**Background**

Many people who have had a stroke cannot open or close one hand, and they recover better when it is moved many times a day. We make moulded and sewn health goods on our own lines, with our own tool shop. We want a set of pneumatic rehabilitation gloves for home and clinic: a left and a right glove, a portable pump unit that drives one glove at a time, and a strap for the sound hand that lets it lead the weak one.

**Goals**

- Close the hand and open it again, repeatedly, without help from the wearer.
- Bend the finger joints to at least 60°, 75° and 45° from the knuckle outward, and the thumb's two joints to 40° and 50°.
- In a grasp (45°, 65°, 40°; thumb 25°, 40°), give every joint at least 0.1 N·m closing and 0.15 N·m opening.
- Bring every digit from rest to that grasp within 6 s.
- Let a therapist leave out any digit.
- Let go of the hand if power fails or is switched off.

**Constraints**

- 20,000 sets a year. This is a low-priced product, and cost matters a great deal.
- Fits hands 160 to 185 mm long and 80 to 95 mm wide.
- The complete set weighs under 1 kg.
- The unit packs into 135 × 180 × 60 mm, with everything fixed to it. What it is carried by bears 20 N.
- Runs 2 h away from the mains and charges through USB Type-C.
- Works with the unit 1 m from the hand.
- The air path passes a proof test at 1.35 bar above atmosphere.
- Used indoors. The gloves get damp with sweat and are wiped clean.

## Design

**How far the back of a finger has to grow**

A finger that curls gets longer over its back. If I lay an air-driven member there and stop the cloth beneath it from stretching, pressure curls the finger and suction straightens it. The hand's own joints are the hinges, and nothing rigid has to line up with them.

I design for 70°, 85° and 50°, or 205° in all, which is more than the brief asks. With the member's axis 13.5 mm above the cloth and the inextensible layer inside the 2 mm cloth, the lever is 13.5 + 2 + 0.25 = 15.75 mm. A fist then needs 3.58 rad × 15.75 = 56 mm of growth.

A plain rubber tube is the cheapest candidate. Over 147 mm it would have to stretch 38%. With a 12.3 mm bore, a 0.82 mm wall and a modulus of 9.4 MPa, that takes about 34 mm² × 9.4 × 0.38 = 120 N, while 100 kPa pushes with only 12 N. It would hardly move. Folds bend where a tube must stretch, so each digit gets one bellows, 21 mm over the crests and 13.94 mm at the roots.

The mean mid-wall diameter is 16.7 mm, so 100 kPa gives 218 mm² × 0.1 = 22 N, or 0.34 N·m before the rubber takes its share. Suction of 60 kPa gives 13 N and 0.21 N·m, and the bent rubber helps to open the hand.

A woven polyester tape, 15 × 0.5 mm, runs unbroken inside each digit's back from inlet to tip and takes the thrust. Neoprene alone would stretch, and the digit would grow instead of bending.

**Sharing the bend between folds**

The bellows must be held down or it will arch off the finger. I grip it every 21 mm in a nylon collar, with four folds between collars. Each set of folds has about 36 mm of wall in 14 mm of length, so a fold can open by some 5.4 mm before it lies flat.

Collars with flat feet, sewn at four corners, are the obvious choice. They leave the middle joint to one set of folds. At the far crest, 26.25 mm from the tape, 85° asks for 39 mm, or 9.7 mm a fold. The finger would stop far short.

So each collar between the ends stands on a keel of 2.5 mm radius across the digit, with two tack holes on the keel's line, 9 mm apart. Its sole falls away at 40° on both sides. It rocks toward a bending joint and passes part of the bend to the next set, but the two tacks keep it from swivelling. Spread over all 28 folds of a long finger, a fist averages 3.4 mm a fold. The little finger has room for only 20 folds and averages 4.7 mm, which is my tightest case.

The end collars must not rock, because the thrust would tip them. Each has a 16 mm wide tongue along the cloth and six tack holes.

The bellows are chloroprene of 80 Shore A, compression moulded. A one-piece mandrel would stretch the roots from 12.3 to 19.4 mm as it left, or 58%, so the mandrel is split and the folds are kept round and shallow. A barbed ABS nipple and a closed ABS plug are bonded into the ends.

**One pump for both directions**

A second pump for suction would add 68 g, and its check valves would let the pressurised glove blow through it, so it would still need a valve. I use one 370-class diaphragm pump (+130/−60 kPa, 2.5 l/min) with two three-way solenoid valves of 15 g each. Both on, it fills the glove; both off, it empties it. A normally open vent valve frees the line whenever current fails. A sensor ends each stroke at up to 100 kPa, and a relief valve opens at 115 kPa.

A grasp takes about 110 ml of free air: 40 ml of growth, plus 140 ml of standing volume and that growth raised by 0.4 bar. That is 2.7 s at full flow. Flow falls with pressure, so I estimate 3.5 s, and nearly 5 s for the little finger.

To leave digits out, five more solenoids would draw up to 4.5 W on top of the unit's 5.2 W. The 16.3 Wh pack would then last 1.7 h, under the 2 h asked. Five small three-way cocks on the glove do the job with no power. A plain cock would trap a shut digit's air until someone turned it. So the seal in each has a notch, 1.6 mm wide and 0.8 mm deep, which faces the digit when the cock is shut and lets its air out past the split foot of the stem. A seal put in the wrong way round would empty the hose instead, so each cock is tried open and shut on the bench. The cocks are fed from a distributor in a white housing at the wrist, so one 1.1 m hose of 4 × 6 mm polyurethane serves the whole glove, and no wire runs to damp cloth. The hose ends in a push-in plug with an O-ring.

**Case, cloth and tooling**

The pump lies crosswise at the back of the case in a foam sleeve, under a clamp. Two 18650 cells lie in front of it on the left, and the main board is screwed above the valves. The ABS shells have walls of about 2.5 mm, and the lower one has 1.5° of draft. A 1.5 mm acrylic panel slopes 7° toward the user, over six touch keys and with a window for the display. Loads use one connector series and the power switch another, so their plugs cannot change places. A silicone strap on two studs carries the unit.

At 20,000 sets, moulds pay for every plastic piece that is not flat: the rocking collars alone come to 1.04 million a year. Cloth, foam and strap are cut with steel-rule dies, whose outlines cost little to change. The acrylic panel is laser-cut. Pump, solenoid valves, fittings, cells, display, tube and screws are catalogue parts.

Each glove is sewn first. The open collars are then tacked from above through cloth and tape. Each bellows is sealed and leak-tested on the bench, laid in its collars and closed in with snap-on lids, so a worn one can be changed without unpicking a seam. In the unit, the air circuit is piped outside the case and dropped in whole; the boards and pack follow, and four screws close the shells.

The strap for the sound hand holds a squeeze key, a radio and its own small cell.

**Against the brief**

- Closing and opening without help: pressure and suction do both. How many cycles the folds last is to be tested.
- Joint range: on average the folds have room for it on every digit. Whether the collars spread the bend evenly enough is to be tested, above all on the little finger; in a full fist I estimate only 0.03 N·m left at its middle joint.
- Closing torque: I estimate 0.18 N·m on the three long fingers, 0.24 on the thumb and 0.11 on the little finger, against 0.1. To be tested.
- Opening torque: 0.21 N·m calculated against 0.15. To be tested.
- Time to a grasp: nearly 5 s for the slowest digit, against 6 s. To be tested.
- Leaving out a digit: met by the hand valves.
- Leading with the sound hand: not shown. The strap's key is to command the weak hand's strokes by radio; that link and its software have still to be worked out and tried.
- Letting go: met with each cock's wing at either stop. An open digit empties through the vent valve, a shut one through the notch in its cock. In mid-turn, from about 44° to 54°, a cock is shut both ways and traps its air until someone turns it, so this target is missed for a wing left there. The notch must be about 3 mm wide, to open before the bore shuts; the model still has 1.6 mm. The notch is to be tested for leaks.
- Hand sizes: to be tried at both ends. The tape does not stretch, so in a fist the knuckles take up an estimated 28 mm from the room ahead of the fingertip and from the wrap. How much each can give must be worked out before release; if too little, the digits' backs, tapes and bellows must be longer.
- Mass: the budget is 505 + 2 × 170 + 43 = 888 g. The gloves may come nearer 205 g each, and the longer hoses below add 19 g, which still gives about 980 g. To be weighed.
- Packed size: 120 mm over the studs, 163 mm with the strap laid back, 53 mm high, against 135 × 180 × 60 mm. Met.
- Carrying 20 N: 0.6 MPa in the strap at its eyes and some 2 MPa at their edges, against 5 MPa or more for silicone. Met there; the studs' snap fit is to be tested.
- Running time: 16.3 Wh / 5.2 W = 3.1 h. Met on paper.
- Charging through USB Type-C: met. The main board's socket takes 5 V at 0.6 A, so a flat pack needs at least 16.3 Wh / 3 W = 5.4 h.
- 1 m of reach: met with the unit beside or behind the wrist. The 1.1 m hose leaves toward the elbow, so with the unit straight ahead it must first turn round, and about 0.9 m is left at the wrist. The way past the hand takes 0.24 m of that, which leaves 0.66 m beyond the fingertips: missed there. Each hose must be 1.6 m long at release, which leaves about 0.66 + 0.5 = 1.16 m, and adds some 19 g to the set and 0.1 s to a grasp. The model doesn't have it yet: the longer hose's course has still to be worked out so that both its ends sit soundly on their barbs.
- Proof at 1.35 bar: the bellows' crests see 0.135 × 9.7 / 0.8 = 1.6 MPa, against a strength of 10 MPa or more for such rubber. Leaks are to be tested, with the relief valve blocked. A straight bellows may bow sideways from about 120 kPa, close above the relief pressure and below the proof. This stays open: its walls must be thicker, which takes closing torque that the little finger can hardly spare, or the buyer must allow a test that supports it at the sides, which I have still to ask.
- Sweat and wiping: there are no electrical parts on the gloves. How long cloth, nylon and bonded joints last is to be tested.
- Cost: not costed. Moulds, bought parts and sewing time must be priced before release.

design.py (build123d, millimetres) builds the pieces and their assembly, and ends with product, the parts list, where each made piece names the folder of its shop programs. Part 1 of 3:

FILE: design.py
"""Pneumatic hand rehabilitation gloves, left and right, with their pump unit and mirror strap."""

import math
from collections import namedtuple
from functools import cache

from build123d import *


ON_BASE = (Align.CENTER, Align.CENTER, Align.MIN)
DRAFT = 1


def sin(angle):
    return math.sin(math.radians(angle))


def cos(angle):
    return math.cos(math.radians(angle))


def tan(angle):
    return math.tan(math.radians(angle))


def pattern(corners):
    """A flat face from its corners (u, v) or (u, v, radius)."""
    if sum(a[0] * b[1] - a[1] * b[0] for a, b in zip(corners, [*corners[1:], corners[0]])) < 0:
        corners = corners[::-1]
    spots, rounds = [Vector(*c[:2]) for c in corners], []
    for k, spot in enumerate(spots):
        a, b = (spots[k - 1] - spot).normalized(), (spots[(k + 1) % len(spots)] - spot).normalized()
        radius, half = (*corners[k], 0)[2], a.get_angle(b) / 2
        rounds.append((spot + a * radius / tan(half), spot + (a + b).normalized() * radius * (1 / sin(half) - 1), spot + b * radius / tan(half)) if radius else (spot,))
    edges = []
    for before, corner in zip([rounds[-1], *rounds], rounds):
        edges += [Edge.make_line(before[-1], corner[0])] + ([Edge.make_three_point_arc(*corner)] if len(corner) > 1 else [])
    return Face(Wire(edges))


def turned(profile):
    """A solid of revolution about Y from its half section (radius, y)."""
    with BuildPart() as part:
        revolve(pattern(profile), Axis.Y)
    return part.part


def symmetric(half):
    return pattern([*half, *[(-u, *rest) for u, *rest in half[::-1]]])


def post(spots, z, d, height, draft=0.5):
    """Round posts, or the steel that cores holes: d across at z, growing over height."""
    with BuildPart() as posts:
        with BuildSketch(Plane.XY.offset(z)):
            with Locations(*spots):
                Circle(d / 2)
        extrude(amount=abs(height), dir=(0, 0, math.copysign(1, height)), taper=-draft)
    return posts.part


def mirrored(place):
    """The place on the other hand."""
    plane, flip = Plane(place), lambda v: Vector(-v.X, v.Y, v.Z)
    return Plane(flip(plane.origin), -flip(plane.x_dir), flip(plane.z_dir)).location


def point(place, *xyz):
    return (place * Pos(*xyz)).position


def way(place, *xyz):
    return (point(place, *xyz) - place.position).normalized()


# ---------------------------------------------------------------- cloth laid round the hand
# Glove frame, left hand: origin on the outside of the back under the middle finger, x to the little finger, y to the tips, z to the palm.
# A glove is sewn flat and takes its shape on the hand; here the cloth is set to that shape

Bend = namedtuple("Bend", "before start out axis angle radius after")


class Form:
    """A form that flat cloth is laid round: a seat, and runs of (plane, radius) that leave it. All normals point to the hand."""

    def __init__(self, seat, *runs):
        self.seat, self.runs = seat.location, []
        for run in runs:
            place, bends = self.seat, []
            for plane, radius in run:
                a, b = Plane(place).offset(radius), plane.offset(radius)
                along, angle = a.z_dir.cross(b.z_dir).normalized(), a.z_dir.get_angle(b.z_dir)
                out = a.z_dir.cross(along)
                centre = a.origin + out * ((b.origin - a.origin).dot(b.z_dir) / out.dot(b.z_dir))
                start, out = point(place.inverse(), centre - a.z_dir * radius), way(place.inverse(), out)
                after = Pos(centre) * Location((0, 0, 0), along, angle) * Pos(-centre) * place * Pos(-out * radius * math.radians(angle))
                bends.append(Bend(place, start, out, Axis(centre, along), angle, radius, after))
                place = after
            self.runs.append(bends)

    def point(self, u, v, depth=0.0):
        """Where a point of the pattern lies, depth inside the form."""
        place = self.seat
        for bend in (b for run in self.runs for b in run):
            past = (Vector(u, v) - bend.start).dot(bend.out)
            if bend.before is place and past > 0:
                if (angle := math.degrees(past / bend.radius)) < bend.angle:
                    return (point(place, Vector(u, v, depth) - bend.out * past) - bend.axis.position).rotate(Axis((0, 0, 0), bend.axis.direction),
                        angle) + bend.axis.position
                place = bend.after
        return point(place, u, v, depth)

    def rolled(self, face, bend, depth, thickness):
        """The part of a pattern that lies in a bend."""
        middle = (-Plane(bend.before).z_dir).rotate(Axis((0, 0, 0), bend.axis.direction), bend.angle / 2)
        chord = Plane(bend.axis.position, middle, bend.axis.direction)
        lift = lambda p: (q := self.point(p.X, p.Y, depth)) - middle * (q - chord.origin).dot(middle)
        shadow = Face(Wire([Edge.make_spline([lift(e @ (k / 16)) for k in range(17)]) for e in face.edges()]))
        drum = Face.extrude(Edge.make_circle(bend.radius - depth, chord.offset(-300), -88, 88), bend.axis.direction * 600)
        skin = (drum & Solid.extrude(shadow, middle * 2 * bend.radius)).face()
        return Solid.thicken(skin, -thickness if skin.normal_at().dot(middle) > 0 else thickness)

    def lay(self, face, thickness, depth=0.0):
        """A pattern as it lies on the form, its outside depth inside it."""
        def parted(faces, start, out):
            parts = [f for face in faces for f in (face.split(Plane(start, z_dir=out), Keep.ALL) or [face])]
            return [[f for f in parts if ((f.center() - start).dot(out) > 0) == beyond] for beyond in (False, True)]

        flat = lambda place, faces: [Solid.extrude(f, (0, 0, thickness)).moved(place * Pos(0, 0, depth)) for f in faces]
        seat, solids = [face], []
        for run in self.runs:
            seat, rest = parted(seat, run[0].start, run[0].out)
            for bend, following in zip(run, [*run[1:], None]):
                inside, rest = parted(rest, bend.start + bend.out * bend.radius * math.radians(bend.angle), bend.out)
                level, rest = parted(rest, following.start, following.out) if following else (rest, [])
                solids += [self.rolled(f, bend, depth, thickness) for f in inside] + flat(bend.after, level)
        first, *others = flat(self.seat, seat) + solids
        with BuildPart() as cloth:
            add(first.fuse(*others, tol=0.002) if others else first)
        return cloth.part


def side_plane(x, slant, roll):
    """A side of the hand that leaves the back at x, slanted in plan and rolled up."""
    return Plane(Pos(x, 0, 0) * Rot(0, 0, slant) * Rot(0, roll, 0))


def palm_plane(lift=0.0):
    return Plane(Pos(0, 0, PALM_HEIGHT) * Rot(PALM_SLOPE, 0, 0) * Pos(0, 0, lift) * Rot(0, 180, 0))


WRAP_T, PANEL_T, SLEEVE_T, STRAP_T, SHEATH_T, HOOK_T, BINDING_T = 3, 2, 1.5, 2, 1, 2, 1
PALM_HEIGHT, PALM_SLOPE = 43, 6  # the inner flap over the heel of the hand
TAB_LIFT = HOOK_T + WRAP_T
STRAP_LIFT = SHEATH_T + BINDING_T + STRAP_T
LITTLE_SIDE, THUMB_SIDE = side_plane(63.5, -15, -95), side_plane(-68, 18, 66)
LITTLE_RADII, THUMB_RADII = (6, 15), (12, 14)
WRAP = Form(Plane.XY, zip((LITTLE_SIDE, palm_plane(TAB_LIFT)), LITTLE_RADII), zip((THUMB_SIDE, palm_plane()), THUMB_RADII))
ON_THUMB_SIDE = WRAP.runs[1][0].after
STRAP_ANGLE = 30
WEB_SIDE, WEB_RADII = side_plane(-56, -STRAP_ANGLE, 90), (9, 6)
STRAP = Form(palm_plane(TAB_LIFT + STRAP_LIFT), [(LITTLE_SIDE.offset(-STRAP_LIFT), LITTLE_RADII[1] + STRAP_LIFT)], zip((WEB_SIDE, Plane.XY.offset(PANEL_T)), WEB_RADII))

# ---------------------------------------------------------------- digits
FOLDS, FOLD_PITCH, CREST_D = 4, 3.5, 21
CREST_R, ROOT_R = 1.22, 0.5  # the folds are round, and shallow enough to strip from a split mandrel
# Each bellows is one moulding with thick necks, which its collars grip
NECK_D, BELLOWS_BORE, ROOT_WALL, CREST_WALL = 14.6, 12.3, 0.82, 0.8
ROOT_D = BELLOWS_BORE + 2 * ROOT_WALL
BELLOWS = {"Long bellows": 7, "Short bellows": 5}  # sets of folds
COLLAR_D, COLLAR_BORE, COLLAR_W, FOOT_W, FOOT_H = 18, NECK_D - 0.2, 7, 18, 4
PITCH = FOLDS * FOLD_PITCH + COLLAR_W
STAND_OFF, TUBE_OFF = 13.5, 13.5  # from the cloth to the bellows' axis, and to the valves'
HOOD_L, HOOD_R = 4, 2  # the tip cap's hood, over the plug that closes the bellows
LEG_T, LID_PLAY, CATCH, CATCH_H, CATCH_LEAD, LID_KEY, HOOD_SLIT, HOOD_WALL, COLLAR_DRAFT = 1, 0.1, 0.45, 8.2, 1.9, (2, 1.5), 0.8, 2.2, 0.6
# Each foot is sewn on like a button, from above and through the tape, so that it can't swivel
TACK_D, TACK_SPAN, TACK_WELL, TACK_FLOOR, FOOT_TACKS = 1.6, 9, (11.2, 4.8), 2.5, (-1.4, 1.4)
# Each collar between the two ends stands on a keel across the digit, and is tacked on that line only. It rocks toward a joint that bends and takes its neck along,
# so that the sets of folds on both sides share the bend
ROCK, KEEL_R, KEEL_TACKS = 40, 2.5, (0,)
TONGUE, TONGUE_R = (16, 9.5, 2.7), 0.8  # it keeps the thrust from tipping an end collar
TONGUE_TACKS = [COLLAR_W / 2 + k * FOLD_PITCH for k in (1, 2)]
INLET_TACKS, TIP_TACKS = (*FOOT_TACKS, TONGUE_TACKS[1]), (FOOT_TACKS[0], *[-y for y in TONGUE_TACKS])
TOE = (14, 2, 6)  # width, length and depth of the wedge under a tip cap
CUFF_D, CUFF_END, CUFF_LAND, CUFF_BARB, CUFF_CONE, NIPPLE_BORE, NIPPLE_FLANGE, GATE_FLAT = 14.2, 2.3, 12.7, 13.7, 2, 10, (15.8, 1.3), 0.5
TUBE_D, TUBE_BORE = 6, 4  # polyurethane tube 4 x 6
BARB_D, BARB_NECK, BARB_L, BARB_CONE, AIR_BORE = 5, 4.3, 6.5, 3.2, 2.2  # behind its sharp shoulder a tube holds some 30 N
THREAD_W, THREAD_H, STITCH_PITCH, STITCH_W, EDGE_INSET = 0.6, 0.3, 3, 2, 1.2
EDGE_ZIGZAG = (STITCH_W - THREAD_W, STITCH_PITCH)
SLIT = (17, 3.4, 1.6)  # length, width, width at its ends
# A woven tape is sewn inside each digit's back, unbroken from inlet to tip. It takes the bellows' thrust off the neoprene and its seams, and gives under 1 mm
TAPE_W, TAPE_T, TAPE_END, TAPE_NOSE = 15, 0.5, 5, 8
TAPES = {"Long tape": 26, "Little tape": 22, "Thumb tape": 32}  # how far from the inlet each lies on the wrap
# The end of a digit's back turns up and closes its sleeve. The finger domes that end; flat cloth bends one way only
NOSE_ANGLE, NOSE_R = 55, 4
NOSE_PLANE = Plane(Pos(0, -COLLAR_W / 2) * Rot(NOSE_ANGLE, 0, 0))
NOSE = Form(Plane.XY, [(NOSE_PLANE, NOSE_R)])

# A digit's frame lies on the outside of the cloth under its tip cap. Joints are counted back from there, from the knuckle out.
Digit = namedtuple("Digit", "side at heading bellows tape joints kind backs")
# nose: the crown's height at the tip; rise: its slope from there; slit: from the open end
Sleeve = namedtuple("Sleeve", "length width taper nose rise slit")
SLEEVES = {
    "Finger": Sleeve(66, 27, 1.5, 10.5, 7, 17),
    "Middle": Sleeve(72, 27, 1.5, 10.5, 7, 21),
    "Little": Sleeve(57, 22, 0, 10.5, 6, 14),
    "Thumb": Sleeve(57, 27, 1.5, 17, 4, None),
}
LONG_BACKS = ("Knuckle back", "Finger back", "Tip back")
DIGITS = {
    "thumb": Digit(ON_THUMB_SIDE, (-109.5, 61.5), 19, "Short bellows", "Thumb tape", {"MCP": (57, 45), "IP": (27, 60)}, "Thumb", ("Finger back", "Thumb tip back")),
    "index": Digit(Location(), (-39, 125), 6, "Long bellows", "Long tape", {"MCP": (95, 70), "PIP": (52, 85), "DIP": (26, 50)}, "Finger", LONG_BACKS),
    "middle": Digit(Location(), (-2.5, 133.5), 0, "Long bellows", "Long tape", {"MCP": (100, 70), "PIP": (55, 85), "DIP": (27, 50)}, "Middle", LONG_BACKS),
    "ring": Digit(Location(), (26.5, 128), -1.5, "Long bellows", "Long tape", {"MCP": (97, 70), "PIP": (54, 85), "DIP": (27, 50)}, "Finger", LONG_BACKS),
    "little": Digit(Location(), (52.5, 99), -3.5, "Short bellows", "Little tape", {"MCP": (79, 70), "PIP": (47, 85), "DIP": (26, 50)}, "Little",
                    ("Little back", "Little back", "Little tip back")),
}


def flat_place(name):
    digit = DIGITS[name]
    return Pos(*digit.at) * Rot(0, 0, digit.heading)


def digit_place(name):
    return DIGITS[name].side * flat_place(name)


def sleeve_size(name):
    return SLEEVES[DIGITS[name].kind]


def stations(name):
    """Where a digit's collars stand, from its inlet to its tip cap."""
    count = BELLOWS[DIGITS[name].bellows]
    return [PITCH * (k - count) for k in range(count + 1)]


def seams(name):
    """The seams across a digit's back. Each lies under the collar behind a joint: the lengths are butted and sewn, and the tape backs them and takes that collar's tacks."""
    return [-PITCH * math.ceil(back / PITCH) for back, _ in DIGITS[name].joints.values()]


def half_width(name, y):
    size = sleeve_size(name)
    return size.width / 2 + min(y - seams(name)[-1], 0) * tan(size.taper)


def on_nose(z, depth=PANEL_T):
    """The point (y, z) of the turned-up end that lies depth inside the cloth's outer face."""
    return NOSE_PLANE.origin.Y + z / tan(NOSE_ANGLE) - depth / sin(NOSE_ANGLE), z


def sleeve_tip(name):
    """Where a sleeve's crown meets the turned-up end."""
    return Vector(0, *on_nose(PANEL_T + sleeve_size(name).nose))


def sleeve_mouth(name):
    """Where a sleeve's open end lies."""
    return sleeve_tip(name).Y - sleeve_size(name).length


def sleeve_axis(name):
    """The plane across a sleeve at its tip: x to the crown, z along the digit."""
    size = sleeve_size(name)
    up = Vector(0, sin(size.rise), cos(size.rise))
    return Plane(sleeve_tip(name) - up * size.width / 2, up, (0, cos(size.rise), -sin(size.rise)))


def tip_pattern(name, *rear):
    """The cloth on a digit's back, flat, from its last seam or from rear to its round end."""
    size, tip = sleeve_size(name), point(NOSE.runs[0][0].after.inverse(), sleeve_tip(name)).Y
    nose = size.width / 2 / sin(NOSE_ANGLE + size.rise)
    side = [(half_width(name, y), y) for y in (*rear, seams(name)[-1], tip - nose)]
    with BuildSketch() as sketch:
        with BuildLine():
            Polyline(*[(-x, y) for x, y in side[::-1]], *side)
            EllipticalCenterArc((0, tip - nose), size.width / 2, nose, arc_size=180)
        make_face()
    return sketch.face()


def digit_back(name, k):
    """The k-th length of cloth on a digit's back, from its rear seam."""
    rear, front = seams(name)[k:k + 2]
    outline = symmetric([(half_width(name, y), y - rear) for y in (rear, front)])
    with BuildPart() as back:
        extrude(outline, PANEL_T, dir=(0, 0, 1))
    return back.part


def make_knuckle_back():
    return digit_back("middle", 0)


def make_finger_back():
    return digit_back("middle", 1)


def make_little_back():
    return digit_back("little", 0)


def make_tip_back():
    return NOSE.lay(tip_pattern("middle"), PANEL_T)


def make_little_tip_back():
    return NOSE.lay(tip_pattern("little"), PANEL_T)


def make_thumb_tip_back():
    return NOSE.lay(tip_pattern("thumb"), PANEL_T)


def make_tape(name):
    inlet = stations(name)[0]
    edge = inlet + TAPES[DIGITS[name].tape]

    def face(lift):
        z = PANEL_T + lift
        return [(inlet - TAPE_END, WRAP_T + lift), (edge, WRAP_T + lift), (edge + TAPE_END, z), (*on_nose(z, z), NOSE_R - z),
                tuple(NOSE_PLANE.from_local_coords((0, TAPE_NOSE, z)))[1:]]

    section = Plane.YZ * pattern(face(0) + face(TAPE_T)[::-1])
    with BuildPart() as tape:
        extrude(section, TAPE_W / 2, both=True)
    return tape.part


def slit_pattern(y):
    length, width, end = SLIT
    x = (length - end) / 2
    lean = 2 * math.degrees(math.atan((width - end) / 2 / x))
    dx, dy = end / 2 * sin(lean), end / 2 * cos(lean)
    with BuildSketch() as sketch:
        with BuildLine():
            for s in (1, -1):
                ThreePointArc((-x - dx, y + s * dy), (0, y + s * width / 2), (x + dx, y + s * dy))
                ThreePointArc((s * (x + dx), y + dy), (s * length / 2, y), (s * (x + dx), y - dy))
        make_face()
    return sketch.face()


def over_back(rear, depth):
    """The room over a digit's back, from rear to its turned-up end, depth inside the cloth's outer face."""
    top = 2 * PITCH
    side = Plane.YZ * pattern([(rear, depth), (*on_nose(depth, depth), NOSE_R - depth), on_nose(top, depth), (rear, top)])
    with BuildPart() as room:
        extrude(side, PITCH, both=True)
    return room.part


def sleeve_skin(name):
    """The outside of a sleeve, which is cut flat with its slit and rolled over the digit."""
    size, across = sleeve_size(name), sleeve_axis(name).offset(1)
    skin = Face.extrude(Edge.make_circle(size.width / 2, across, -150, 150), across.z_dir * -2 * size.length) & over_back(sleeve_mouth(name), PANEL_T)
    if size.slit:
        skin -= Solid.extrude(slit_pattern(sleeve_mouth(name) + size.slit), (0, 0, size.width))
    return skin.face()


def sleeve(name):
    skin = sleeve_skin(name)
    with BuildPart() as part:
        thicken(skin, SLEEVE_T, normal_override=(0, 0, -1))
    return part.part


def make_finger_sleeve():
    return sleeve("index")


def make_middle_sleeve():
    return sleeve("middle")


def make_little_sleeve():
    return sleeve("little")


def make_thumb_sleeve():
    return sleeve("thumb")


def make_sleeve_seam(name):
    """The overlock stitches that join a sleeve to the cloth on the digit's back."""
    outline, axis, radius = tip_pattern(name, sleeve_mouth(name)), sleeve_axis(name), sleeve_size(name).width / 2
    path = Wire(outline.edges().sort_by(Axis.Y)[1:])
    count = round(path.length / STITCH_PITCH)

    def stitch(t):
        flat = path @ t
        beside = (path % t).cross(Vector(0, 0, 1)) * math.copysign(0.01, (path @ 0).X)
        at = NOSE.point(flat.X, flat.Y, PANEL_T)
        out, up = NOSE.point(*tuple(flat + beside)[:2], PANEL_T) - at, at - NOSE.point(flat.X, flat.Y)
        across = Plane(at, out, out.cross(up))
        x, y, z = axis.to_local_coords(at + up.normalized() * STITCH_PITCH)
        u, v, _ = across.to_local_coords(axis.from_local_coords(Vector(x, y).normalized() * radius + Vector(0, 0, z)))
        low = -PANEL_T - THREAD_H
        loop = pattern([(THREAD_H, THREAD_H), (u + THREAD_H, v), (u, v), (0, 0), (0, -PANEL_T), (-STITCH_W, -PANEL_T), (-STITCH_W, low), (THREAD_H, low)])
        return across.offset(-THREAD_W / 2) * Solid.extrude(loop, (0, 0, THREAD_W))

    with BuildSketch() as chain:
        offset(outline, 2 * THREAD_H / 3)
        add(outline, mode=Mode.SUBTRACT)
        split(bisect_by=Plane((0, sleeve_mouth(name) + THREAD_W), z_dir=(0, 1, 0)))
    threads = [NOSE.lay(chain.face(), THREAD_W, PANEL_T / 2), *[stitch((k + 0.5) / count) for k in range(count)]]
    with BuildPart() as seam:
        add(threads)
    return seam.part


def make_edge_seam(name):
    """The stitches run on along the bare edge of a digit's back, from its sleeve to its root."""
    line = zigzag([(0, THREAD_W), (0, sleeve_mouth(name) - seams(name)[0] - THREAD_W)], EDGE_ZIGZAG)
    with BuildPart() as seam:
        extrude(line, THREAD_H, dir=(0, 0, -1))
    return seam.part


def bellows_line(name, inside=False):
    """Half section (radius, y, rounding) of a bellows, from the middle of its inlet collar: a cuff, sets of folds with necks between them, a cuff."""
    outer, inner, depth = CREST_R - inside * CREST_WALL, ROOT_R + inside * ROOT_WALL, (CREST_D - ROOT_D) / 2 - CREST_R - ROOT_R
    flank = math.degrees(math.atan2(FOLD_PITCH / 2, depth) - math.asin((outer + inner) / math.hypot(FOLD_PITCH / 2, depth)))
    crest, root = CREST_D / 2 - CREST_R + outer / sin(flank), ROOT_D / 2 + ROOT_R - inner / sin(flank)  # where the flanks would meet
    necks = [(BELLOWS_BORE if inside else d) / 2 for d in (CUFF_D, *[NECK_D] * (BELLOWS[name] - 1), CUFF_D)]
    line = [(necks[0], -CUFF_END)]
    for n, (rear, front) in enumerate(zip(necks, necks[1:])):
        y = COLLAR_W / 2 + n * PITCH
        folds = [(crest, y + k * FOLD_PITCH / 2, outer) if k % 2 else (root, y + k * FOLD_PITCH / 2, inner) for k in range(1, 2 * FOLDS)]
        line += [(rear, y + (rear - root) * tan(flank), inner), *folds, (front, y + FOLDS * FOLD_PITCH - (front - root) * tan(flank), inner)]
    return line + [(necks[-1], BELLOWS[name] * PITCH + CUFF_END)]


def bellows(name):
    return turned(bellows_line(name) + bellows_line(name, True)[::-1])


def make_long_bellows():
    return bellows("Long bellows")


def make_short_bellows():
    return bellows("Short bellows")


def barb(y, length=BARB_L):
    """Half section (radius, y) of a barb for 4 mm bore, from its root at y to its tip."""
    shoulder = y + length - math.copysign(BARB_CONE, length)
    return [(BARB_NECK / 2, y), (BARB_NECK / 2, shoulder), (BARB_D / 2, shoulder), (TUBE_BORE / 2 - 0.1, y + length)]


NIPPLE_FACE = -COLLAR_W / 2 - LID_PLAY
NIPPLE_SEAT, CUFF_BARB_Y = NIPPLE_FACE - NIPPLE_FLANGE[1], COLLAR_W / 2 + 0.5


def spigot():
    """Half section (radius, y) of a flange and what a cuff is pushed on. The cuff is bonded to the land with cyanoacrylate, and the collar grips it there;
    the barb stretches the first fold by a tenth, and can't pass the collar."""
    flange, hub, bore, tip = NIPPLE_FLANGE[0] / 2, COLLAR_BORE / 2 - LID_PLAY, NIPPLE_BORE / 2, CUFF_BARB_Y + CUFF_CONE
    return [(flange, NIPPLE_SEAT + 0.15, 0.4), (flange, NIPPLE_FACE - 0.1), (hub, NIPPLE_FACE), (hub, -CUFF_END), (CUFF_LAND / 2, -CUFF_END), (CUFF_LAND / 2, CUFF_BARB_Y),
            (CUFF_BARB / 2, CUFF_BARB_Y), (BELLOWS_BORE / 2 - 0.2, tip), (bore + 0.06, tip), (bore - 0.06, NIPPLE_FACE + 0.1, 0.5)]


def make_inlet_nipple():
    return turned([(AIR_BORE / 2, NIPPLE_SEAT - BARB_L), *barb(NIPPLE_SEAT, -BARB_L)[::-1], *spigot(), (AIR_BORE / 2 + 0.1, NIPPLE_FACE + 0.1)])


def make_tip_plug():
    """A flat on its flange keeps the gate's scar clear of the hood."""
    cup = turned([(0, NIPPLE_SEAT), *spigot(), (0, NIPPLE_FACE + 0.1)])
    with BuildPart() as plug:
        add(cup)
        split(bisect_by=Plane.YZ.offset(NIPPLE_FLANGE[0] / 2 - GATE_FLAT), keep=Keep.BOTTOM)
    return plug.part


def upright(half):
    """A face across the digit, from its right half (x, height over the cloth)."""
    return symmetric([(x, -height, *rest) for x, height, *rest in half])


def tack_well():
    """The well over a foot's tack holes, and the notch across its posts for the keys of the lid."""
    length, depth = LID_KEY
    with BuildPart() as well:
        with BuildSketch(Plane.XY.offset(-TACK_FLOOR)):
            RectangleRounded(*TACK_WELL, 1)
        extrude(amount=-COLLAR_D, taper=-DRAFT)
        with BuildSketch(Plane.XY.offset(depth + LID_PLAY - STAND_OFF)):
            Rectangle(COLLAR_D, length + 2 * LID_PLAY)
        extrude(amount=-COLLAR_D / 2, taper=-DRAFT)
    return well.part


def tack_holes(tacks):
    return post([(s * TACK_SPAN / 2, y) for s in (1, -1) for y in tacks], TOE[2], TACK_D - 0.1, -TOE[2] - COLLAR_D - 1)


def collar(tacks, *lips):
    """The open seat that is sewn to the cloth, with a pair of holes at each y of tacks. Its lid catches under the ledges of its two posts."""
    side = COLLAR_D / 2 - LEG_T - LID_PLAY
    waist = side - CATCH - 0.15
    outline = upright([(FOOT_W / 2, 0, 0.6), (FOOT_W / 2, FOOT_H, 0.6), (waist, FOOT_H), (waist, CATCH_H), (side, CATCH_H), (side, STAND_OFF - 0.4), (side - 0.15, STAND_OFF)])
    room = [tack_well(), tack_holes(tacks)]
    with BuildPart() as seat:
        with BuildSketch(Plane.XZ):
            add(outline)
            with Locations((0, -STAND_OFF)):
                Circle(COLLAR_BORE / 2, mode=Mode.SUBTRACT)
        extrude(amount=COLLAR_W / 2, both=True, taper=COLLAR_DRAFT)
        if lips:
            add(lips)
            fillet(seat.edges().filter_by_position(Axis.Z, -TONGUE[2], 0.1 - TONGUE[2]).sort_by(SortBy.LENGTH)[-1], TONGUE_R)
        add(room, mode=Mode.SUBTRACT)
    return seat.part


def tongue(width, reach, thickness, corner):
    """A lip along the cloth, from the middle of a collar to y = reach."""
    with BuildPart() as lip:
        with BuildSketch(Plane.XZ):
            Rectangle(width, thickness, align=(Align.CENTER, Align.MAX))
        extrude(amount=-reach, taper=COLLAR_DRAFT)
        fillet(lip.edges().filter_by(lambda e: e.length < thickness).group_by(Axis.Y)[-1 if reach > 0 else 0], corner)
    return lip.part


def toe():
    """The wedge under the tip cap, which lies on the turned-up cloth."""
    (width, length, depth), cloth = TOE, over_back(-PITCH, 0)
    with BuildPart() as wedge:
        for reach in (-length, COLLAR_W / 2 + 1):
            with BuildSketch(Plane.XZ), Locations((0, -TACK_FLOOR / 2)):
                Rectangle(width, depth, align=(Align.CENTER, Align.MIN))
            extrude(amount=reach, taper=COLLAR_DRAFT)
        add(cloth, mode=Mode.SUBTRACT)
    return wedge.part


def make_collar():
    """Its sole falls away on both sides of the keel, as far as it rocks."""
    seat, apex = collar(KEEL_TACKS), KEEL_R / cos(ROCK) - KEEL_R
    edge = apex - COLLAR_W * tan(ROCK)
    side = Plane.YZ * pattern([(0, apex, KEEL_R), (COLLAR_W, edge), (COLLAR_W, -COLLAR_D), (-COLLAR_W, -COLLAR_D), (-COLLAR_W, edge)])
    with BuildPart() as rocker:
        add(seat)
        extrude(side, FOOT_W, both=True, mode=Mode.INTERSECT)
    return rocker.part


def make_inlet_collar():
    width, length, thickness = TONGUE
    return collar(INLET_TACKS, tongue(width, COLLAR_W / 2 + length, thickness, 3))


def make_tip_cap():
    width, length, thickness = TONGUE
    return collar(TIP_TACKS, tongue(width, -COLLAR_W / 2 - length, thickness, 3), tongue(FOOT_W - 1.2, COLLAR_W / 2 + HOOD_L, FOOT_H - 0.1, HOOD_R), toe())


def collar_lid(parting=0.0):
    """Pressed home, each leg springs 0.45 aside, a strain of 2.4%."""
    outer, inner, foot = COLLAR_D / 2, COLLAR_D / 2 - LEG_T, CATCH_H - CATCH_LEAD
    hook, ledge = inner - LID_PLAY - CATCH, CATCH_H - 0.05
    legs, room = upright([(outer, foot), (outer, STAND_OFF)]), upright([(inner + 0.2, foot), (hook, ledge - 0.45), (hook, ledge), (inner, ledge), (inner, STAND_OFF)])
    with BuildPart() as lid:
        with BuildSketch(Plane.XZ.offset(-parting)) as section:
            with Locations((0, -STAND_OFF)):
                Circle(outer)
                Circle(COLLAR_BORE / 2, mode=Mode.SUBTRACT)
                Rectangle(COLLAR_D, outer, align=(Align.CENTER, Align.MIN), mode=Mode.SUBTRACT)
            add(legs)
            add(room, mode=Mode.SUBTRACT)
        for reach in filter(None, (parting + COLLAR_W / 2, parting - COLLAR_W / 2)):
            extrude(section.sketch, reach, taper=COLLAR_DRAFT)
        with Locations((0, 0, -STAND_OFF - LID_PLAY)), GridLocations(outer + NECK_D / 2, 0, 2, 1):
            Box(outer - NECK_D / 2 - 0.2, LID_KEY[0], LID_KEY[1] + LID_PLAY, align=ON_BASE)
    return lid.part


def make_collar_lid():
    return collar_lid()


def hood_room():
    """The pocket for the tip plug's flange, open back to the keys, and the slit that frees the legs from the hood."""
    radius, floor = NIPPLE_FLANGE[0] / 2 + LID_PLAY, Plane.XY.offset(-FOOT_H)
    rear = COLLAR_W / 2 - (STAND_OFF + radius - FOOT_H) * tan(COLLAR_DRAFT)
    with BuildPart() as room:
        with BuildSketch(floor), Locations((0, rear)):
            Rectangle(2 * radius + 0.2, HOOD_L - HOOD_WALL, align=(Align.CENTER, Align.MIN))
        extrude(amount=FOOT_H - STAND_OFF - radius, taper=COLLAR_DRAFT)
        fillet(room.edges().filter_by(Axis.Y).group_by(Axis.Z)[0], radius - 0.2)
        with BuildSketch(floor), Locations((0, rear)):
            Rectangle(FOOT_W + 1, HOOD_SLIT, align=(Align.CENTER, Align.MIN))
            Rectangle(2 * radius + 0.4, rear - LID_KEY[0] / 2 + LID_PLAY, align=(Align.CENTER, Align.MAX))
        extrude(amount=FOOT_H - STAND_OFF, taper=COLLAR_DRAFT)
    return room.part


def make_tip_lid():
    clip, room = collar_lid(COLLAR_W / 2), hood_room()
    cheeks = upright([(COLLAR_D / 2, FOOT_H + 0.3), (COLLAR_D / 2, STAND_OFF)])
    with BuildPart() as lid:
        with BuildSketch(Plane.XZ.offset(-COLLAR_W / 2)):
            with Locations((0, -STAND_OFF)):
                Circle(COLLAR_D / 2)
                Rectangle(COLLAR_D, COLLAR_D, align=(Align.CENTER, Align.MIN), mode=Mode.SUBTRACT)
            add(cheeks)
        extrude(amount=-HOOD_L, taper=COLLAR_DRAFT)
        fillet(lid.faces().sort_by(Axis.Y)[-1].edges().sort_by(Axis.Z)[:-1], HOOD_R)
        add(clip)
        add(room, mode=Mode.SUBTRACT)
    return lid.part


# ---------------------------------------------------------------- back panel, wrist wrap, palm strap: patterns on the forms above
def on_digit(name, side, y):
    """A point of the pattern on the edge of a digit's back."""
    p = point(flat_place(name), side * half_width(name, y), y)
    return p.X, p.Y


def seam_ends(name):
    return [on_digit(name, side, seams(name)[0]) for side in (-1, 1)]


THUMB_SEAM = [on_digit("thumb", side, -3.5 * PITCH) for side in (-1, 1)]
BACK_SEAM = [*THUMB_SEAM, (-45, -4), (-25, 1), (0, 7.5), (30, 5), seam_ends("little")[0]]
TAB = [(99, -2, 20), (129, -31.5), (170, -88.5, 21), (145, -118, 21), (102.5, -91), (80, -75.5, 60)]
CUFF = [(34, -66, 20), (14, -83, 30), (-42, -87, 60), (-70, -97, 120)]
INNER_FLAP = [(-134, -126, 8), (-162, -94, 8), (-136, -56), (-109, -16, 30)]
WEB = [(-62, 9), (-40.5, 10, 8)]
BINDING_W, DART = 5, [(-77, -97), (-84, -57)]  # the tape also covers the dart under the thumb
ZIGZAG, BINDING_ZIGZAG = (4.5, 4), (2, 5)  # width and pitch
BOX_STITCH, BOX_STITCH_AT = (7, 16), Pos(-42.5, -45.5) * Rot(0, 0, 18)
HOOK_PATCH = (20, 16, 3)
STRAP_W, STRAP_ROOT_W, STRAP_KNEE, SHEATH_L, SHEATH_GAP = 25, 16, (-12, -15), 55, 0.6
STRAP_END = [(-53, -33, 6), (-42, -67, 4)]


def wrap_pattern():
    return pattern([*BACK_SEAM, seam_ends("little")[1], *TAB, *CUFF, *INNER_FLAP])


def panel_pattern():
    return pattern([*BACK_SEAM[::-1], *seam_ends("thumb"), *WEB, *seam_ends("index"), *seam_ends("middle"), *seam_ends("ring")])


def strap_pattern():
    root = STRAP.runs[1][-1]
    along = Pos(*STRAP_KNEE) * Rot(0, 0, STRAP_ANGLE)
    reach = (root.start - along.position).dot(root.out) / way(along, 1, 0).dot(root.out)
    edge = lambda s: [tuple(point(along, x, s * w / 2))[:2] for x, w in ((0, STRAP_W), (reach - 20, STRAP_W), (reach - 2, STRAP_ROOT_W), (reach + 19, STRAP_ROOT_W))]
    return pattern([*edge(-1), *edge(1)[::-1], *STRAP_END])


@cache
def make_left_wrist_wrap():
    return WRAP.lay(wrap_pattern(), WRAP_T)


@cache
def make_left_back_panel():
    return WRAP.lay(panel_pattern(), PANEL_T)


@cache
def make_left_palm_strap():
    return STRAP.lay(strap_pattern(), STRAP_T)


@cache
def make_left_binding():
    outline, (a, b) = wrap_pattern(), (seam_ends("little")[1], THUMB_SEAM[0])
    bare = pattern([(a[0] + 3, 30), (b[0] - 3, 30), (b[0] - 3, b[1] - 1), (b[0] + 3, -22), (a[0] + 3, -10)])
    dart = pattern([(u + s * (BINDING_W - 1) / 2, v) for s, ends in ((1, DART), (-1, DART[::-1])) for u, v in ends])
    with BuildSketch() as tape:
        add(outline)
        offset(outline, -BINDING_W, mode=Mode.SUBTRACT)
        add(bare, mode=Mode.SUBTRACT)
        add(dart)
    return WRAP.lay(tape.faces().sort_by(SortBy.AREA)[-1], BINDING_T, -BINDING_T)


def zigzag(line, size=ZIGZAG):
    """A zigzag seam along a line of points."""
    (width, pitch), path = size, Wire.make_polygon(line, close=False)
    count, reach = round(2 * path.length / pitch), THREAD_W * math.hypot(width, pitch / 2) / pitch
    side = lambda s: [tuple(path @ (k / count) + Vector(0, 0, 1).cross(path % (k / count)) * ((-1) ** k * width / 2 + s * reach))[:2] for k in range(count + 1)]
    return pattern(side(1) + side(-1)[::-1])


def make_sheath_seam():
    line = zigzag([(0, 4), (0, SHEATH_L - 4)])
    with BuildPart() as seam:
        extrude(line, THREAD_H, dir=(0, 0, 1))
    return seam.part


@cache
def make_left_back_seam():
    return WRAP.lay(zigzag(BACK_SEAM[2:-1]), THREAD_H, -THREAD_H / 3)


@cache
def make_left_web_seam():
    """The edge stitches between thumb and index finger."""
    web = Pos(EDGE_INSET, -EDGE_INSET) * pattern([seam_ends("thumb")[1], *WEB, seam_ends("index")[0]])
    edge = Wire(web.edges().sort_by(SortBy.LENGTH)[:-1])
    return WRAP.lay(zigzag([edge @ (k / 100) for k in range(101)], EDGE_ZIGZAG), THREAD_H, -THREAD_H)


@cache
def make_left_strap_seam():
    with BuildSketch() as stitches, Locations(BOX_STITCH_AT):
        Rectangle(*BOX_STITCH)
        Rectangle(*[size - 2 * THREAD_W for size in BOX_STITCH], mode=Mode.SUBTRACT)
        Rectangle(BOX_STITCH[0], THREAD_W, align=(Align.MIN, Align.CENTER), mode=Mode.SUBTRACT)
    return STRAP.lay(stitches.face(), THREAD_H, -THREAD_H)


def binding_seam(run):
    """The stitches inside the binding, on the end of the wrap that lies across the palm."""
    bend, edge = run[-1], offset(wrap_pattern(), -BINDING_W - BINDING_ZIGZAG[0]).face().outer_wire()
    spots = [edge @ (k / 400) for k in range(400)]
    on_palm = lambda p: (p - bend.start).dot(bend.out) > bend.radius * math.radians(bend.angle) + 3
    first = next(k for k, p in enumerate(spots) if not on_palm(p))
    return WRAP.lay(zigzag([p for p in spots[first:] + spots[:first] if on_palm(p)], BINDING_ZIGZAG), THREAD_H, -THREAD_H)


@cache
def make_left_tab_seam():
    return binding_seam(WRAP.runs[0])


@cache
def make_left_flap_seam():
    return binding_seam(WRAP.runs[1])


def other_hand(left):
    with BuildPart() as right:
        add(left)
        mirror(about=Plane.YZ, mode=Mode.REPLACE)
    return right.part


def make_right_wrist_wrap():
    return other_hand(make_left_wrist_wrap())


def make_right_back_panel():
    return other_hand(make_left_back_panel())


def make_right_palm_strap():
    return other_hand(make_left_palm_strap())


def make_right_binding():
    return other_hand(make_left_binding())


def make_right_back_seam():
    return other_hand(make_left_back_seam())


def make_right_web_seam():
    return other_hand(make_left_web_seam())


def make_right_strap_seam():
    return other_hand(make_left_strap_seam())


def make_right_tab_seam():
    return other_hand(make_left_tab_seam())


def make_right_flap_seam():
    return other_hand(make_left_flap_seam())


def make_strap_sheath():
    with BuildPart() as sheath:
        with BuildSketch(Plane.XZ):
            SlotCenterToCenter(STRAP_W, STRAP_T + 2 * SHEATH_T)
            SlotCenterToCenter(STRAP_W, STRAP_T, mode=Mode.SUBTRACT)
            Rectangle(SHEATH_GAP, STRAP_T + SHEATH_T, align=(Align.CENTER, Align.MIN), mode=Mode.SUBTRACT)
        extrude(amount=-SHEATH_L)
    return sheath.part


def make_hook_patch():
    with BuildPart() as patch:
        with BuildSketch():
            RectangleRounded(*HOOK_PATCH)
        extrude(amount=HOOK_T)
    return patch.part


# ---------------------------------------------------------------- finger valves: three-way cocks, open with the wings along the tube
COCK_D, COCK_H, COCK_TURN = 10, 12, 90
HUB_D, HUB_H, WING_SPAN, WING_T = 10, 4.5, 24, 3
SEAT_D, SEAL_D, SEAL_L, STEM_D, STEM_FLATS = 6.1, 6.6, 5.6, 4.2, 3.2  # the greased seal turns with the stem, squeezed 15 to 21%
JOURNAL_D, COCK_PLAY, COCK_FLOOR, BEAD, STEM_SLOT = 6.6, 0.2, 1.2, 0.3, 1.6
STOP_W, STOP_H = 2.4, 2.2
SEAL_NOTCH = (1.6, 0.8)  # width and depth; in a shut cock it leads the digit's air down to the split foot, and so to the room
COCK_SEAT = COCK_D / 2 + 0.3


def valve_bore():
    """The journal's seat, a lead-in, the seal's seat, and the hole that the stem snaps through."""
    top, step, floor = COCK_H / 2, COCK_H / 2 - STOP_H - COCK_PLAY, COCK_FLOOR - COCK_H / 2
    journal, hole, seat = (JOURNAL_D + COCK_PLAY) / 2, (STEM_D + COCK_PLAY) / 2, lambda z: (SEAT_D / 2 + z * tan(0.6), z)
    return Rot(90, 0, 0) * turned([(0, top), (journal + 0.03, top), (journal, step), seat(step - 0.6), seat(floor), (hole + 0.3, floor), (hole, floor - 0.4),
                                   (hole, -top), (0, -top)])


def make_valve_body():
    half, bore = barb(COCK_SEAT), valve_bore()
    tip = COCK_SEAT + BARB_L
    pipe = turned([(0, -tip), *[(r, -y) for r, y in half[::-1]], *half, (0, tip)])
    air_way = turned([(0, -tip), (AIR_BORE / 2 + 0.08, -tip), (AIR_BORE / 2 - 0.03, 0), (AIR_BORE / 2 + 0.08, tip), (0, tip)])
    with BuildPart() as body:
        with BuildSketch():
            Circle(COCK_D / 2)
        extrude(amount=COCK_H / 2, both=True, taper=DRAFT)
        add(pipe)
        add([bore, air_way], mode=Mode.SUBTRACT)
        with PolarLocations(0, 2), Locations((-STOP_W / 2, -STOP_W / 2, COCK_H / 2 - STOP_H - COCK_PLAY)):  # a quarter turn for each of the plug's two lugs
            Box(COCK_D, COCK_D, 2 * STOP_H, align=Align.MIN, mode=Mode.SUBTRACT)
    return body.part


def make_right_valve_body():
    """Its plug turns the other way, so that on both gloves a wing swings clear of its shut neighbour."""
    return other_hand(make_valve_body())


def make_valve_plug():
    hub, foot = COCK_H / 2 + COCK_PLAY / 2, -COCK_H / 2 - COCK_PLAY
    top, shoulder, r, hook = hub + HUB_H, COCK_H / 2 - STOP_H, STEM_D / 2, (STEM_D + COCK_PLAY) / 2 + BEAD
    stem = Rot(90, 0, 0) * turned([(0, foot - 1.6), (r - 0.2, foot - 1.6), (hook, foot - 0.4), (hook, foot), (r, foot), (r, shoulder), (JOURNAL_D / 2, shoulder),
                                   (JOURNAL_D / 2, hub), (HUB_D / 2, hub), (HUB_D / 2, top, 0.8),
                                   (2.8, top), (2.6, hub + 1.8), (1.6, hub + 1.8), (1.5, shoulder + 1.2), (0, shoulder + 1.2)])
    with BuildPart() as plug:
        with BuildSketch(Plane.XZ):
            with Locations((0, hub + HUB_H / 2)):
                RectangleRounded(WING_T + 0.6, HUB_H - 0.2, 1.2)
        extrude(amount=WING_SPAN / 2, both=True, taper=1.5)
        fillet(plug.faces().filter_by(Axis.Y).edges(), 0.7)
        Cylinder(HUB_D / 2 - 1, 4 * top, mode=Mode.SUBTRACT)
        add(stem)
        with PolarLocations(JOURNAL_D / 2 - 0.5, 2), Locations((0, 0, shoulder)):
            Box((COCK_D - JOURNAL_D) / 2 + 0.3, STOP_W, STOP_H + COCK_PLAY, align=(Align.MIN, Align.CENTER, Align.MIN))
        with GridLocations(0, STEM_FLATS + STEM_D, 1, 2):  # the flats that drive and locate the seal
            Box(STEM_D, STEM_D, SEAL_L, mode=Mode.SUBTRACT)
        with Locations((0, 0, 0.4 - SEAL_L / 2)):  # the foot is split into two hooks
            Box(STEM_SLOT, 2 * hook, COCK_H, align=(Align.CENTER, Align.CENTER, Align.MAX), mode=Mode.SUBTRACT)
        with GridLocations(0, STEM_FLATS + STEM_D, 1, 2), Locations((0, 0, foot)):
            Box(2 * hook, STEM_D, 2 * COCK_FLOOR + 1, mode=Mode.SUBTRACT)
        Cylinder(AIR_BORE / 2, 2 * STEM_D, rotation=(90, 0, 0), mode=Mode.SUBTRACT)
    return plug.part


def make_valve_seal():
    with BuildPart() as seal:
        with BuildSketch():
            Circle(STEM_D / 2)
            Rectangle(2 * STEM_D, STEM_FLATS, mode=Mode.INTERSECT)
        bore = extrude(amount=SEAL_L / 2, both=True, mode=Mode.PRIVATE)
        Cylinder(SEAL_D / 2, SEAL_L)
        chamfer(seal.edges().filter_by(GeomType.CIRCLE), 0.3)
        add(bore, mode=Mode.SUBTRACT)
        Cylinder(AIR_BORE / 2 + 0.1, 2 * SEAL_D, rotation=(90, 0, 0), mode=Mode.SUBTRACT)
        with Locations((SEAL_D / 2, 0, AIR_BORE / 2)):
            Box(2 * SEAL_NOTCH[1], SEAL_NOTCH[0], SEAL_L, align=(Align.CENTER, Align.CENTER, Align.MAX), mode=Mode.SUBTRACT)
    return seal.part


# ---------------------------------------------------------------- manifold: origin in the plane of its tubes, z away from the hand
MANIFOLD_HALF = [(12, 21, 80), (38, 16, 13), (30, -16, 19), (8, -21, 40)]
MANIFOLD_WALL, BASE_H, COVER_H = 1.8, 8.5, 8.5

INLAY_HALF, INLAY_T = [(20, 10.5, 6.5), (15, -8.5, 9)], 0.5
OUTLET_PITCH, REAR_PITCH = 15, 9
OUTLETS = [OUTLET_PITCH * k for k in (1.5, 0.5, -0.5, -1.5)]  # index to little
PORT_D, PORT_REACH, HOSE_GRIP = 9, 22.5, 5.5  # the two rear mouths grip their tubes, to keep a pull off the barbs
CHAMBER, CHAMBER_WALL, CHAMBER_TOP, LID_T = (54, 11), 1.5, 3.6, 1.2
MANIFOLD_SCREWS = [(s * 20, -10) for s in (1, -1)]
SMALL_SCREW, CASE_SCREW = (2.2, 6.5, 4.2, 1.8), (2.9, 9.5, 5.5, 2.4)  # thread, length, head, head's height
PILOT, SMALL_BOSS = 0.8, 2 * SMALL_SCREW[0]  # thread-forming screws: the hole as a share of the thread, and the boss at its mouth


def ports():
    """x and reach of each tube's mouth in the manifold's wall."""
    return [(x, PORT_REACH - 2 * (abs(x) > OUTLET_PITCH)) for x in OUTLETS] + [(s * REAR_PITCH / 2, -PORT_REACH) for s in (1, -1)]


def manifold_body(height, edge, inset=0.0):
    """Half of the manifold from its parting; height is negative for the base."""
    outline, s = symmetric(MANIFOLD_HALF), math.copysign(1, height)
    with BuildPart() as body:
        with BuildSketch() as rim:
            add(outline)
            if inset:
                offset(amount=-inset)
        extrude(rim.face(), abs(height) - inset, dir=(0, 0, s), taper=3)
        fillet(body.faces().sort_by(Axis.Z)[-1 if s > 0 else 0].edges(), edge - inset)
    return body.part


def manifold_half(height, edge):
    skin, room = manifold_body(height, edge), manifold_body(height, edge, MANIFOLD_WALL)
    with BuildPart() as half:
        for x, reach in ports():
            with Locations((x, reach - math.copysign(4, reach), 0)):
                Cylinder(PORT_D / 2 + 0.3 * (reach < 0), 8, rotation=(90, 0, 0))
        split(bisect_by=Plane.XY, keep=Keep.TOP if height > 0 else Keep.BOTTOM)
        add(skin)
        add(room, mode=Mode.SUBTRACT)
        for x, reach in ports():
            with Locations((x, reach, 0)):
                Cylinder((HOSE_GRIP if reach < 0 else TUBE_D + 0.4) / 2, 20, rotation=(90, 0, 0), mode=Mode.SUBTRACT)
    return half.part


def pilots(spots, z, screw, depth):
    """The holes of thread-forming screws, from their mouths at z."""
    return post(spots, z, PILOT * screw[0] + 0.07, depth, -0.6)


MANIFOLD_SEAT, TACK_PITCH = -1.5, 4
MANIFOLD_TACKS = [(0, 14.5), (15, 11.5), (29, 9)]  # and their mirror images: pairs of holes between the tubes; three pairs are sewn through pad and wrap


def make_manifold_base():
    half, floor = manifold_half(-BASE_H, 3.5), -BASE_H + MANIFOLD_WALL
    wells = post(MANIFOLD_SCREWS, MANIFOLD_SEAT + 0.8, 7, floor - MANIFOLD_SEAT - 1.3, DRAFT)
    holes = [post(MANIFOLD_SCREWS, MANIFOLD_SEAT - 1.5, 4.7, -BASE_H, DRAFT), post(MANIFOLD_SCREWS, 0, SMALL_SCREW[0] + 0.3, -4, 0),
             post(MANIFOLD_SCREWS, MANIFOLD_SEAT, 4.7, 1, 3),
             post(sorted({(s * x, y + k * TACK_PITCH / 2) for x, y in MANIFOLD_TACKS for s in (1, -1) for k in (1, -1)}), -BASE_H, TACK_D, MANIFOLD_WALL + 1, DRAFT)]
    with BuildPart() as base:
        add([half, wells])
        add(holes, mode=Mode.SUBTRACT)
    return base.part


def make_manifold_cover():
    half, inlay = manifold_half(COVER_H, 5), symmetric(INLAY_HALF)
    bosses = post(MANIFOLD_SCREWS, MANIFOLD_SEAT, SMALL_BOSS, COVER_H - MANIFOLD_SEAT - 1.2)
    holes = pilots(MANIFOLD_SCREWS, MANIFOLD_SEAT, SMALL_SCREW, 7.5)
    with BuildPart() as cover:
        add([half, bosses])
        add(holes, mode=Mode.SUBTRACT)
        with BuildSketch(Plane.XY.offset(COVER_H - INLAY_T)):
            offset(inlay, 0.2)
        extrude(amount=INLAY_T, mode=Mode.SUBTRACT)
    return cover.part


def make_manifold_inlay():
    outline = symmetric(INLAY_HALF)
    with BuildPart() as inlay:
        extrude(outline, INLAY_T, dir=(0, 0, 1))
    return inlay.part


MANIFOLD_PAD, MANIFOLD_PAD_AT = (38, 11, 2), Pos(*MANIFOLD_TACKS[1], -TUBE_OFF) * Rot(0, 0, -11)


def make_manifold_pad():
    with BuildPart() as pad:
        with BuildSketch():
            RectangleRounded(*MANIFOLD_PAD)
        extrude(amount=TUBE_OFF - BASE_H)
    return pad.part


CHAMBER_FLOOR = MANIFOLD_WALL - BASE_H
CHAMBER_SEAT = CHAMBER[1] / 2 + 0.5


def chamber(inset=0.0):
    with BuildPart() as tub:
        with BuildSketch(Plane.XY.offset(CHAMBER_TOP if inset else 0)):
            RectangleRounded(CHAMBER[0] - 2 * inset, CHAMBER[1] - 2 * inset, 3 - inset)
        extrude(amount=CHAMBER_FLOOR + inset - (CHAMBER_TOP if inset else 0), taper=DRAFT)
        if not inset:
            extrude(tub.faces().sort_by(Axis.Z)[-1], CHAMBER_TOP, taper=DRAFT)
    return tub.part


def make_distributor():
    tub, room = chamber(), chamber(CHAMBER_WALL)
    spots = [Pos(x, 0, 0) * Rot(0, 0, 0 if reach > 0 else 180) for x, reach in ports()]
    nipple = turned([(0, 4.5), (BARB_NECK / 2, 4.5), *barb(CHAMBER_SEAT), (0, CHAMBER_SEAT + BARB_L)])
    bore = turned([(0, 2), (AIR_BORE / 2 - 0.1, 2), (AIR_BORE / 2, CHAMBER_SEAT + BARB_L), (0, CHAMBER_SEAT + BARB_L)])
    with BuildPart() as distributor:
        add([tub, *[spot * nipple for spot in spots]])
        add([room, *[spot * bore for spot in spots]], mode=Mode.SUBTRACT)
    return distributor.part


def make_distributor_lid():
    with BuildPart() as lid:
        with BuildSketch():
            RectangleRounded(*CHAMBER, 3)
        extrude(amount=LID_T, taper=DRAFT)
        with BuildSketch():  # the spigot that locates it while the solvent cement sets
            RectangleRounded(*[size - 2 * CHAMBER_WALL - 0.2 for size in CHAMBER], 1.4)
        extrude(amount=-0.8, taper=5)
    return lid.part


# ---------------------------------------------------------------- the glove's tubes
MANIFOLD = Pos(21.5, -81, -TUBE_OFF) * Rot(0, 0, 8) * Rot(0, 180, 0)
COCKS = {  # place, then heading, climb and roll of each valve
    "thumb": ((-60.5, -71.5, 6), 26, 14, 15), "index": ((-13.5, -47.5, -TUBE_OFF), 36, 0, 0), "middle": ((4, -43, -TUBE_OFF), 25, 0, 0),
    "ring": ((24, -45, -TUBE_OFF), 7, 0, 0), "little": ((43, -38, -12), -9, 0, -90),
}
THUMB_LOOP = [(-44, -106, -3), (-18, -134, -9), (14, -133, -TUBE_OFF)]


def cock_place(name):
    at, heading, climb, roll = COCKS[name]
    return Pos(*at) * Rot(0, 0, heading) * Rot(climb, 0, 0) * Rot(0, 180 + roll, 0)


def end(place, y, straight=BARB_L):
    """A tube's end on a barb that points along the y of place: where it seats, its way, how far it runs straight."""
    return point(place, 0, y, 0), way(place, 0, math.copysign(1, y), 0), straight


def tube_path(first, last, through=()):
    (a, out, run_a), (b, back, run_b) = first, last
    spots = [a + out * run_a, *map(Vector, through), b + back * run_b]
    ways = [out, *[((q - p).normalized() + (r - q).normalized()).normalized() for p, q, r in zip(spots, spots[1:], spots[2:])], -back]
    bends = []
    for p, q, u, v in zip(spots, spots[1:], ways, ways[1:]):
        pull = (q - p).length / 3 / cos(u.get_angle(v) / 4) ** 2
        bends.append(Edge.make_bezier(p, p + u * pull, q - v * pull, q))
    return [Edge.make_line(a, spots[0]), *bends, Edge.make_line(spots[-1], b)]


def tube(first, last, through=(), d=TUBE_D, bore=TUBE_BORE):
    path = Wire(tube_path(first, last, through))
    with BuildPart() as part:
        with BuildSketch(Plane(first[0], z_dir=first[1])):
            Circle(d / 2)
            Circle(bore / 2, mode=Mode.SUBTRACT)
        sweep(path=path, clean=False)
    return part.part


def manifold_end(x, reach):
    return end(MANIFOLD * Pos(x, 0, 0), math.copysign(CHAMBER_SEAT, reach), abs(reach) - CHAMBER_SEAT - 1.5)


@cache
def make_feed_tube(name):
    port = dict(zip(("index", "middle", "ring", "little", "thumb"), ports()))[name]
    return tube(manifold_end(*port), end(cock_place(name), -COCK_SEAT, BARB_L - 1.5), THUMB_LOOP[::-1] if name == "thumb" else ())


@cache
def make_finger_tube(name):
    inlet = digit_place(name) * Pos(0, stations(name)[0], -STAND_OFF)
    return tube(end(cock_place(name), COCK_SEAT, BARB_L - 1.5), end(inlet, NIPPLE_SEAT - 0.2, BARB_L - 1.5))


# ---------------------------------------------------------------- pump unit: origin on the table under its middle, the hose toward -y
CASE_W, CASE_L, CASE_R, WALL, CASE_DRAFT = 110, 127, 22, 2.5, 1.5
FOOT_D, CASE_BOTTOM, PARTING, LIP = 10, 2, 34, 1.5
PLINTH_Z, PLINTH_STEP = 7.5, 0.4  # the line round the foot of the case
FLOOR = CASE_BOTTOM + WALL
FACE_W, FACE_L, FACE_R, FACE_T, RIM = 95, 110, 15, 1.5, 0.9
FACE = Pos(0, 0, 46.5) * Rot(7, 0, 0)  # the top of the front panel
WINDOW, WINDOW_Y = (82, 45, 6), 26
KEY_PITCH, KEY_ROWS = 28.5, (-13, -37)
KEYS = [(k * KEY_PITCH, y) for y in KEY_ROWS for k in (-1, 0, 1)]
DISPLAY, DISPLAY_FIT = (86, 48, 3), 0.3
CASE_SCREWS, CASE_SEAT = [(x * 41, y * 50.5) for x in (1, -1) for y in (1, -1)], 27
FEET = [(x * 30, y * 50) for x in (1, -1) for y in (1, -1)]
PORT_Y, PORT_Z, PORT_RECESS = -62.7, 24.5, (58, 13, 3)
PINHOLE_X, BUTTON_X, USB_X, USB_Z = -24, -14.5, 21, 27
USB_HOLE, USB_RELIEF = (9.6, 3.8), (13, 7)  # USB Type-C: receptacle 8.94 x 3.26, the plug's overmould 12.35 x 6.5
SPIGOT_D, SPIGOT_L, SOCKET_D, THROAT_D, ORING = 6.8, 10, 7.4, 7.25, (5, 1.5)  # for an O-ring 5 x 1.5, squeezed 22% behind the throat that holds it in
PLUG_HOLE, RAMP = 8.4, 15  # the O-ring passes the wall untouched, and meets only ramps
SOCKET_Y, SOCKET_FLANGE, SOCKET_BARREL, GROOVE_Y, GROOVE_W = -60.5, (13, 1.5), 10, 6.3, 2.1
SOCKET_L = PORT_Y + SPIGOT_L + 2 - SOCKET_Y
PLUG_D, PLUG_L, PLUG_RIBS = 10, 10, 4
STUD_Y, STUD_Z, STUD_HEAD, STUD_SHOULDER, STUD_SHANK, STUD_FLATS = 33.5, 20, 14, 7, 5, 3.8
HANDLE_W, HANDLE_T, HANDLE_X, HANDLE_LEG, HANDLE_RISE, EYE_D = 15, 2, 55.4, 8, 40, STUD_SHOULDER - 0.8
PUMP_AT, MOTOR, PUMP_HEAD, NOZZLE_PITCH = (-3, 37, 21.5), (24.4, 31), (27, 27), 11  # 370 diaphragm pump
SLEEVE_W, SLEEVE_WRAP, FOAM_T, CLAMP_X, CLAMP_W, CLAMP_T, CLAMP_SPAN = 18, 356, 2, 9, 8, 1.6, 40
SADDLE_R, MOTOR_REST_X = PUMP_HEAD[0] / 2 + 0.7 * FOAM_T, -27  # saddles and clamp squeeze the foam 30%; the motor meets its rest only in a fall
CLAMP_SCREWS = [(CLAMP_X, PUMP_AT[1] + s * CLAMP_SPAN / 2) for s in (1, -1)]
BUMPER, BUMPER_Z = (14, 7, FOAM_T), 13.5  # a foam pad on a rib before each end of the pump, squeezed 30%
PUMP_ENDS = {-1: PUMP_AT[0] - MOTOR[1], 1: PUMP_AT[0] + PUMP_HEAD[1]}
PACK, PACK_AT, PACK_FENCE, PAD_T = (37, 67, 18.6), (-30.5, -10.5), 15, 1
COIL, VALVE_HEAD = (13, 20, 15), 7  # 0520 three-way valve: its frame, and its head along +y
AIR_Z = FLOOR + PAD_T + COIL[2] / 2
# Pressure side, suction side. The second lies along the wall with its intake inward, and leaves the first one's tube room to bend
SOLENOIDS = [Pos(8, 8, AIR_Z) * Rot(0, 0, -90), Pos(43.5, -10, AIR_Z) * Rot(0, 180, 0)]
CROSS, CROSS_HUB = Pos(21.5, -34.5, AIR_Z), 3.5
VENT_COIL, VENT, VENT_TEE = (12, 15, 15), Pos(-1, -15.75, AIR_Z) * Rot(0, 0, -90), Pos(21.5, -15.75, AIR_Z) * Rot(0, 0, 180)
SOCKET_TEE = Pos(0, -33.6, 26.4) * Rot(9.5, 0, 0) * Rot(0, 60, 0)
POWER_SWITCH, PLUNGER_D, PLUNGER_PROUD, SWITCH_TRAVEL = (12, 7.5, 12), 5, 1.2, 1.5  # latched in, it is on
INNER_TUBE, NOZZLE_L = dict(d=5, bore=3), 5.5
BOARD_T, MAIN_BOARD_Z, KEY_BOARD_Z, BOARD_FRONT, BUZZER = 1.6, 23.8, 35, -61.5, (15.3, -10)
MAIN_OUTLINE = [(9, -58, 1), (14.5, -58, 1), (14.5, BOARD_FRONT, 1), (27, BOARD_FRONT, 1), (27, -58, 1), (35, -58, 1), (35, -44, 2), (50, -44, 2), (50, 13, 2),
                (-10.5, 13, 2), (-10.5, -15.5, 2), (9, -15.5, 1)]
MAIN_SCREWS = [(31, -50), (12.6, -21), (28.5, -5), (-6.5, 0.2)]
BATTERY_SOCKET = (13, 9)  # JST PH, at pin 1
SWITCH_SOCKET = (-6.5, 9)  # JST XH, 3 A, at pin 1: the only one of its series, so that the switch's plug and a load's can't change places
LOAD_SOCKETS = [(x, 9) for x in (24, 34.5, 44, 2)]  # pump, pressure valve, suction valve, vent valve
SENSOR, SENSOR_AT, SENSOR_PORT = (12, 12, 5.6), (2, -9.5), (2, 3, 6.5)  # XGZP6899D; each port's offset, height and length
PH_PITCH, PH_H, PH_GRIP, SH_H = 2, 5.7, 2, 4.25
XH_PITCH, XH_H, XH_GRIP = 2.5, 7.1, 2.7
PH_PLUG, XH_PLUG = (PH_PITCH, 1.9, 4.5, PH_GRIP), (XH_PITCH, 2.4, 5.7, XH_GRIP)  # pitch, reach past the end pins, depth, height over the socket
SOCKET_TOP, SWITCH_SOCKET_TOP = (MAIN_BOARD_Z + BOARD_T + height for height in (PH_H, XH_H))
KEY_SOCKET, KEY_BOARD_SOCKET, DISPLAY_SOCKET = (45.5, -19), (-35.5, -25), (-21.6, -7.5)  # JST SH, the first on the main board, the others on the key board
KEY_BOARD, KEY_BOARD_Y = (78, 42), -25
KEY_SCREWS = [(s * KEY_PITCH / 2, KEY_BOARD_Y) for s in (1, -1)] + [(s * KEY_PITCH / 2, -8) for s in (1, -1)]
SPRING_D, SPRING_WIRE, SPRING_SQUEEZE = 9, 0.4, 3


def rounded(width, length, radius, inset=0.0, at=Location()):
    with BuildSketch() as sketch:
        RectangleRounded(width - 2 * inset, length - 2 * inset, radius - inset)
    return at * sketch.face()
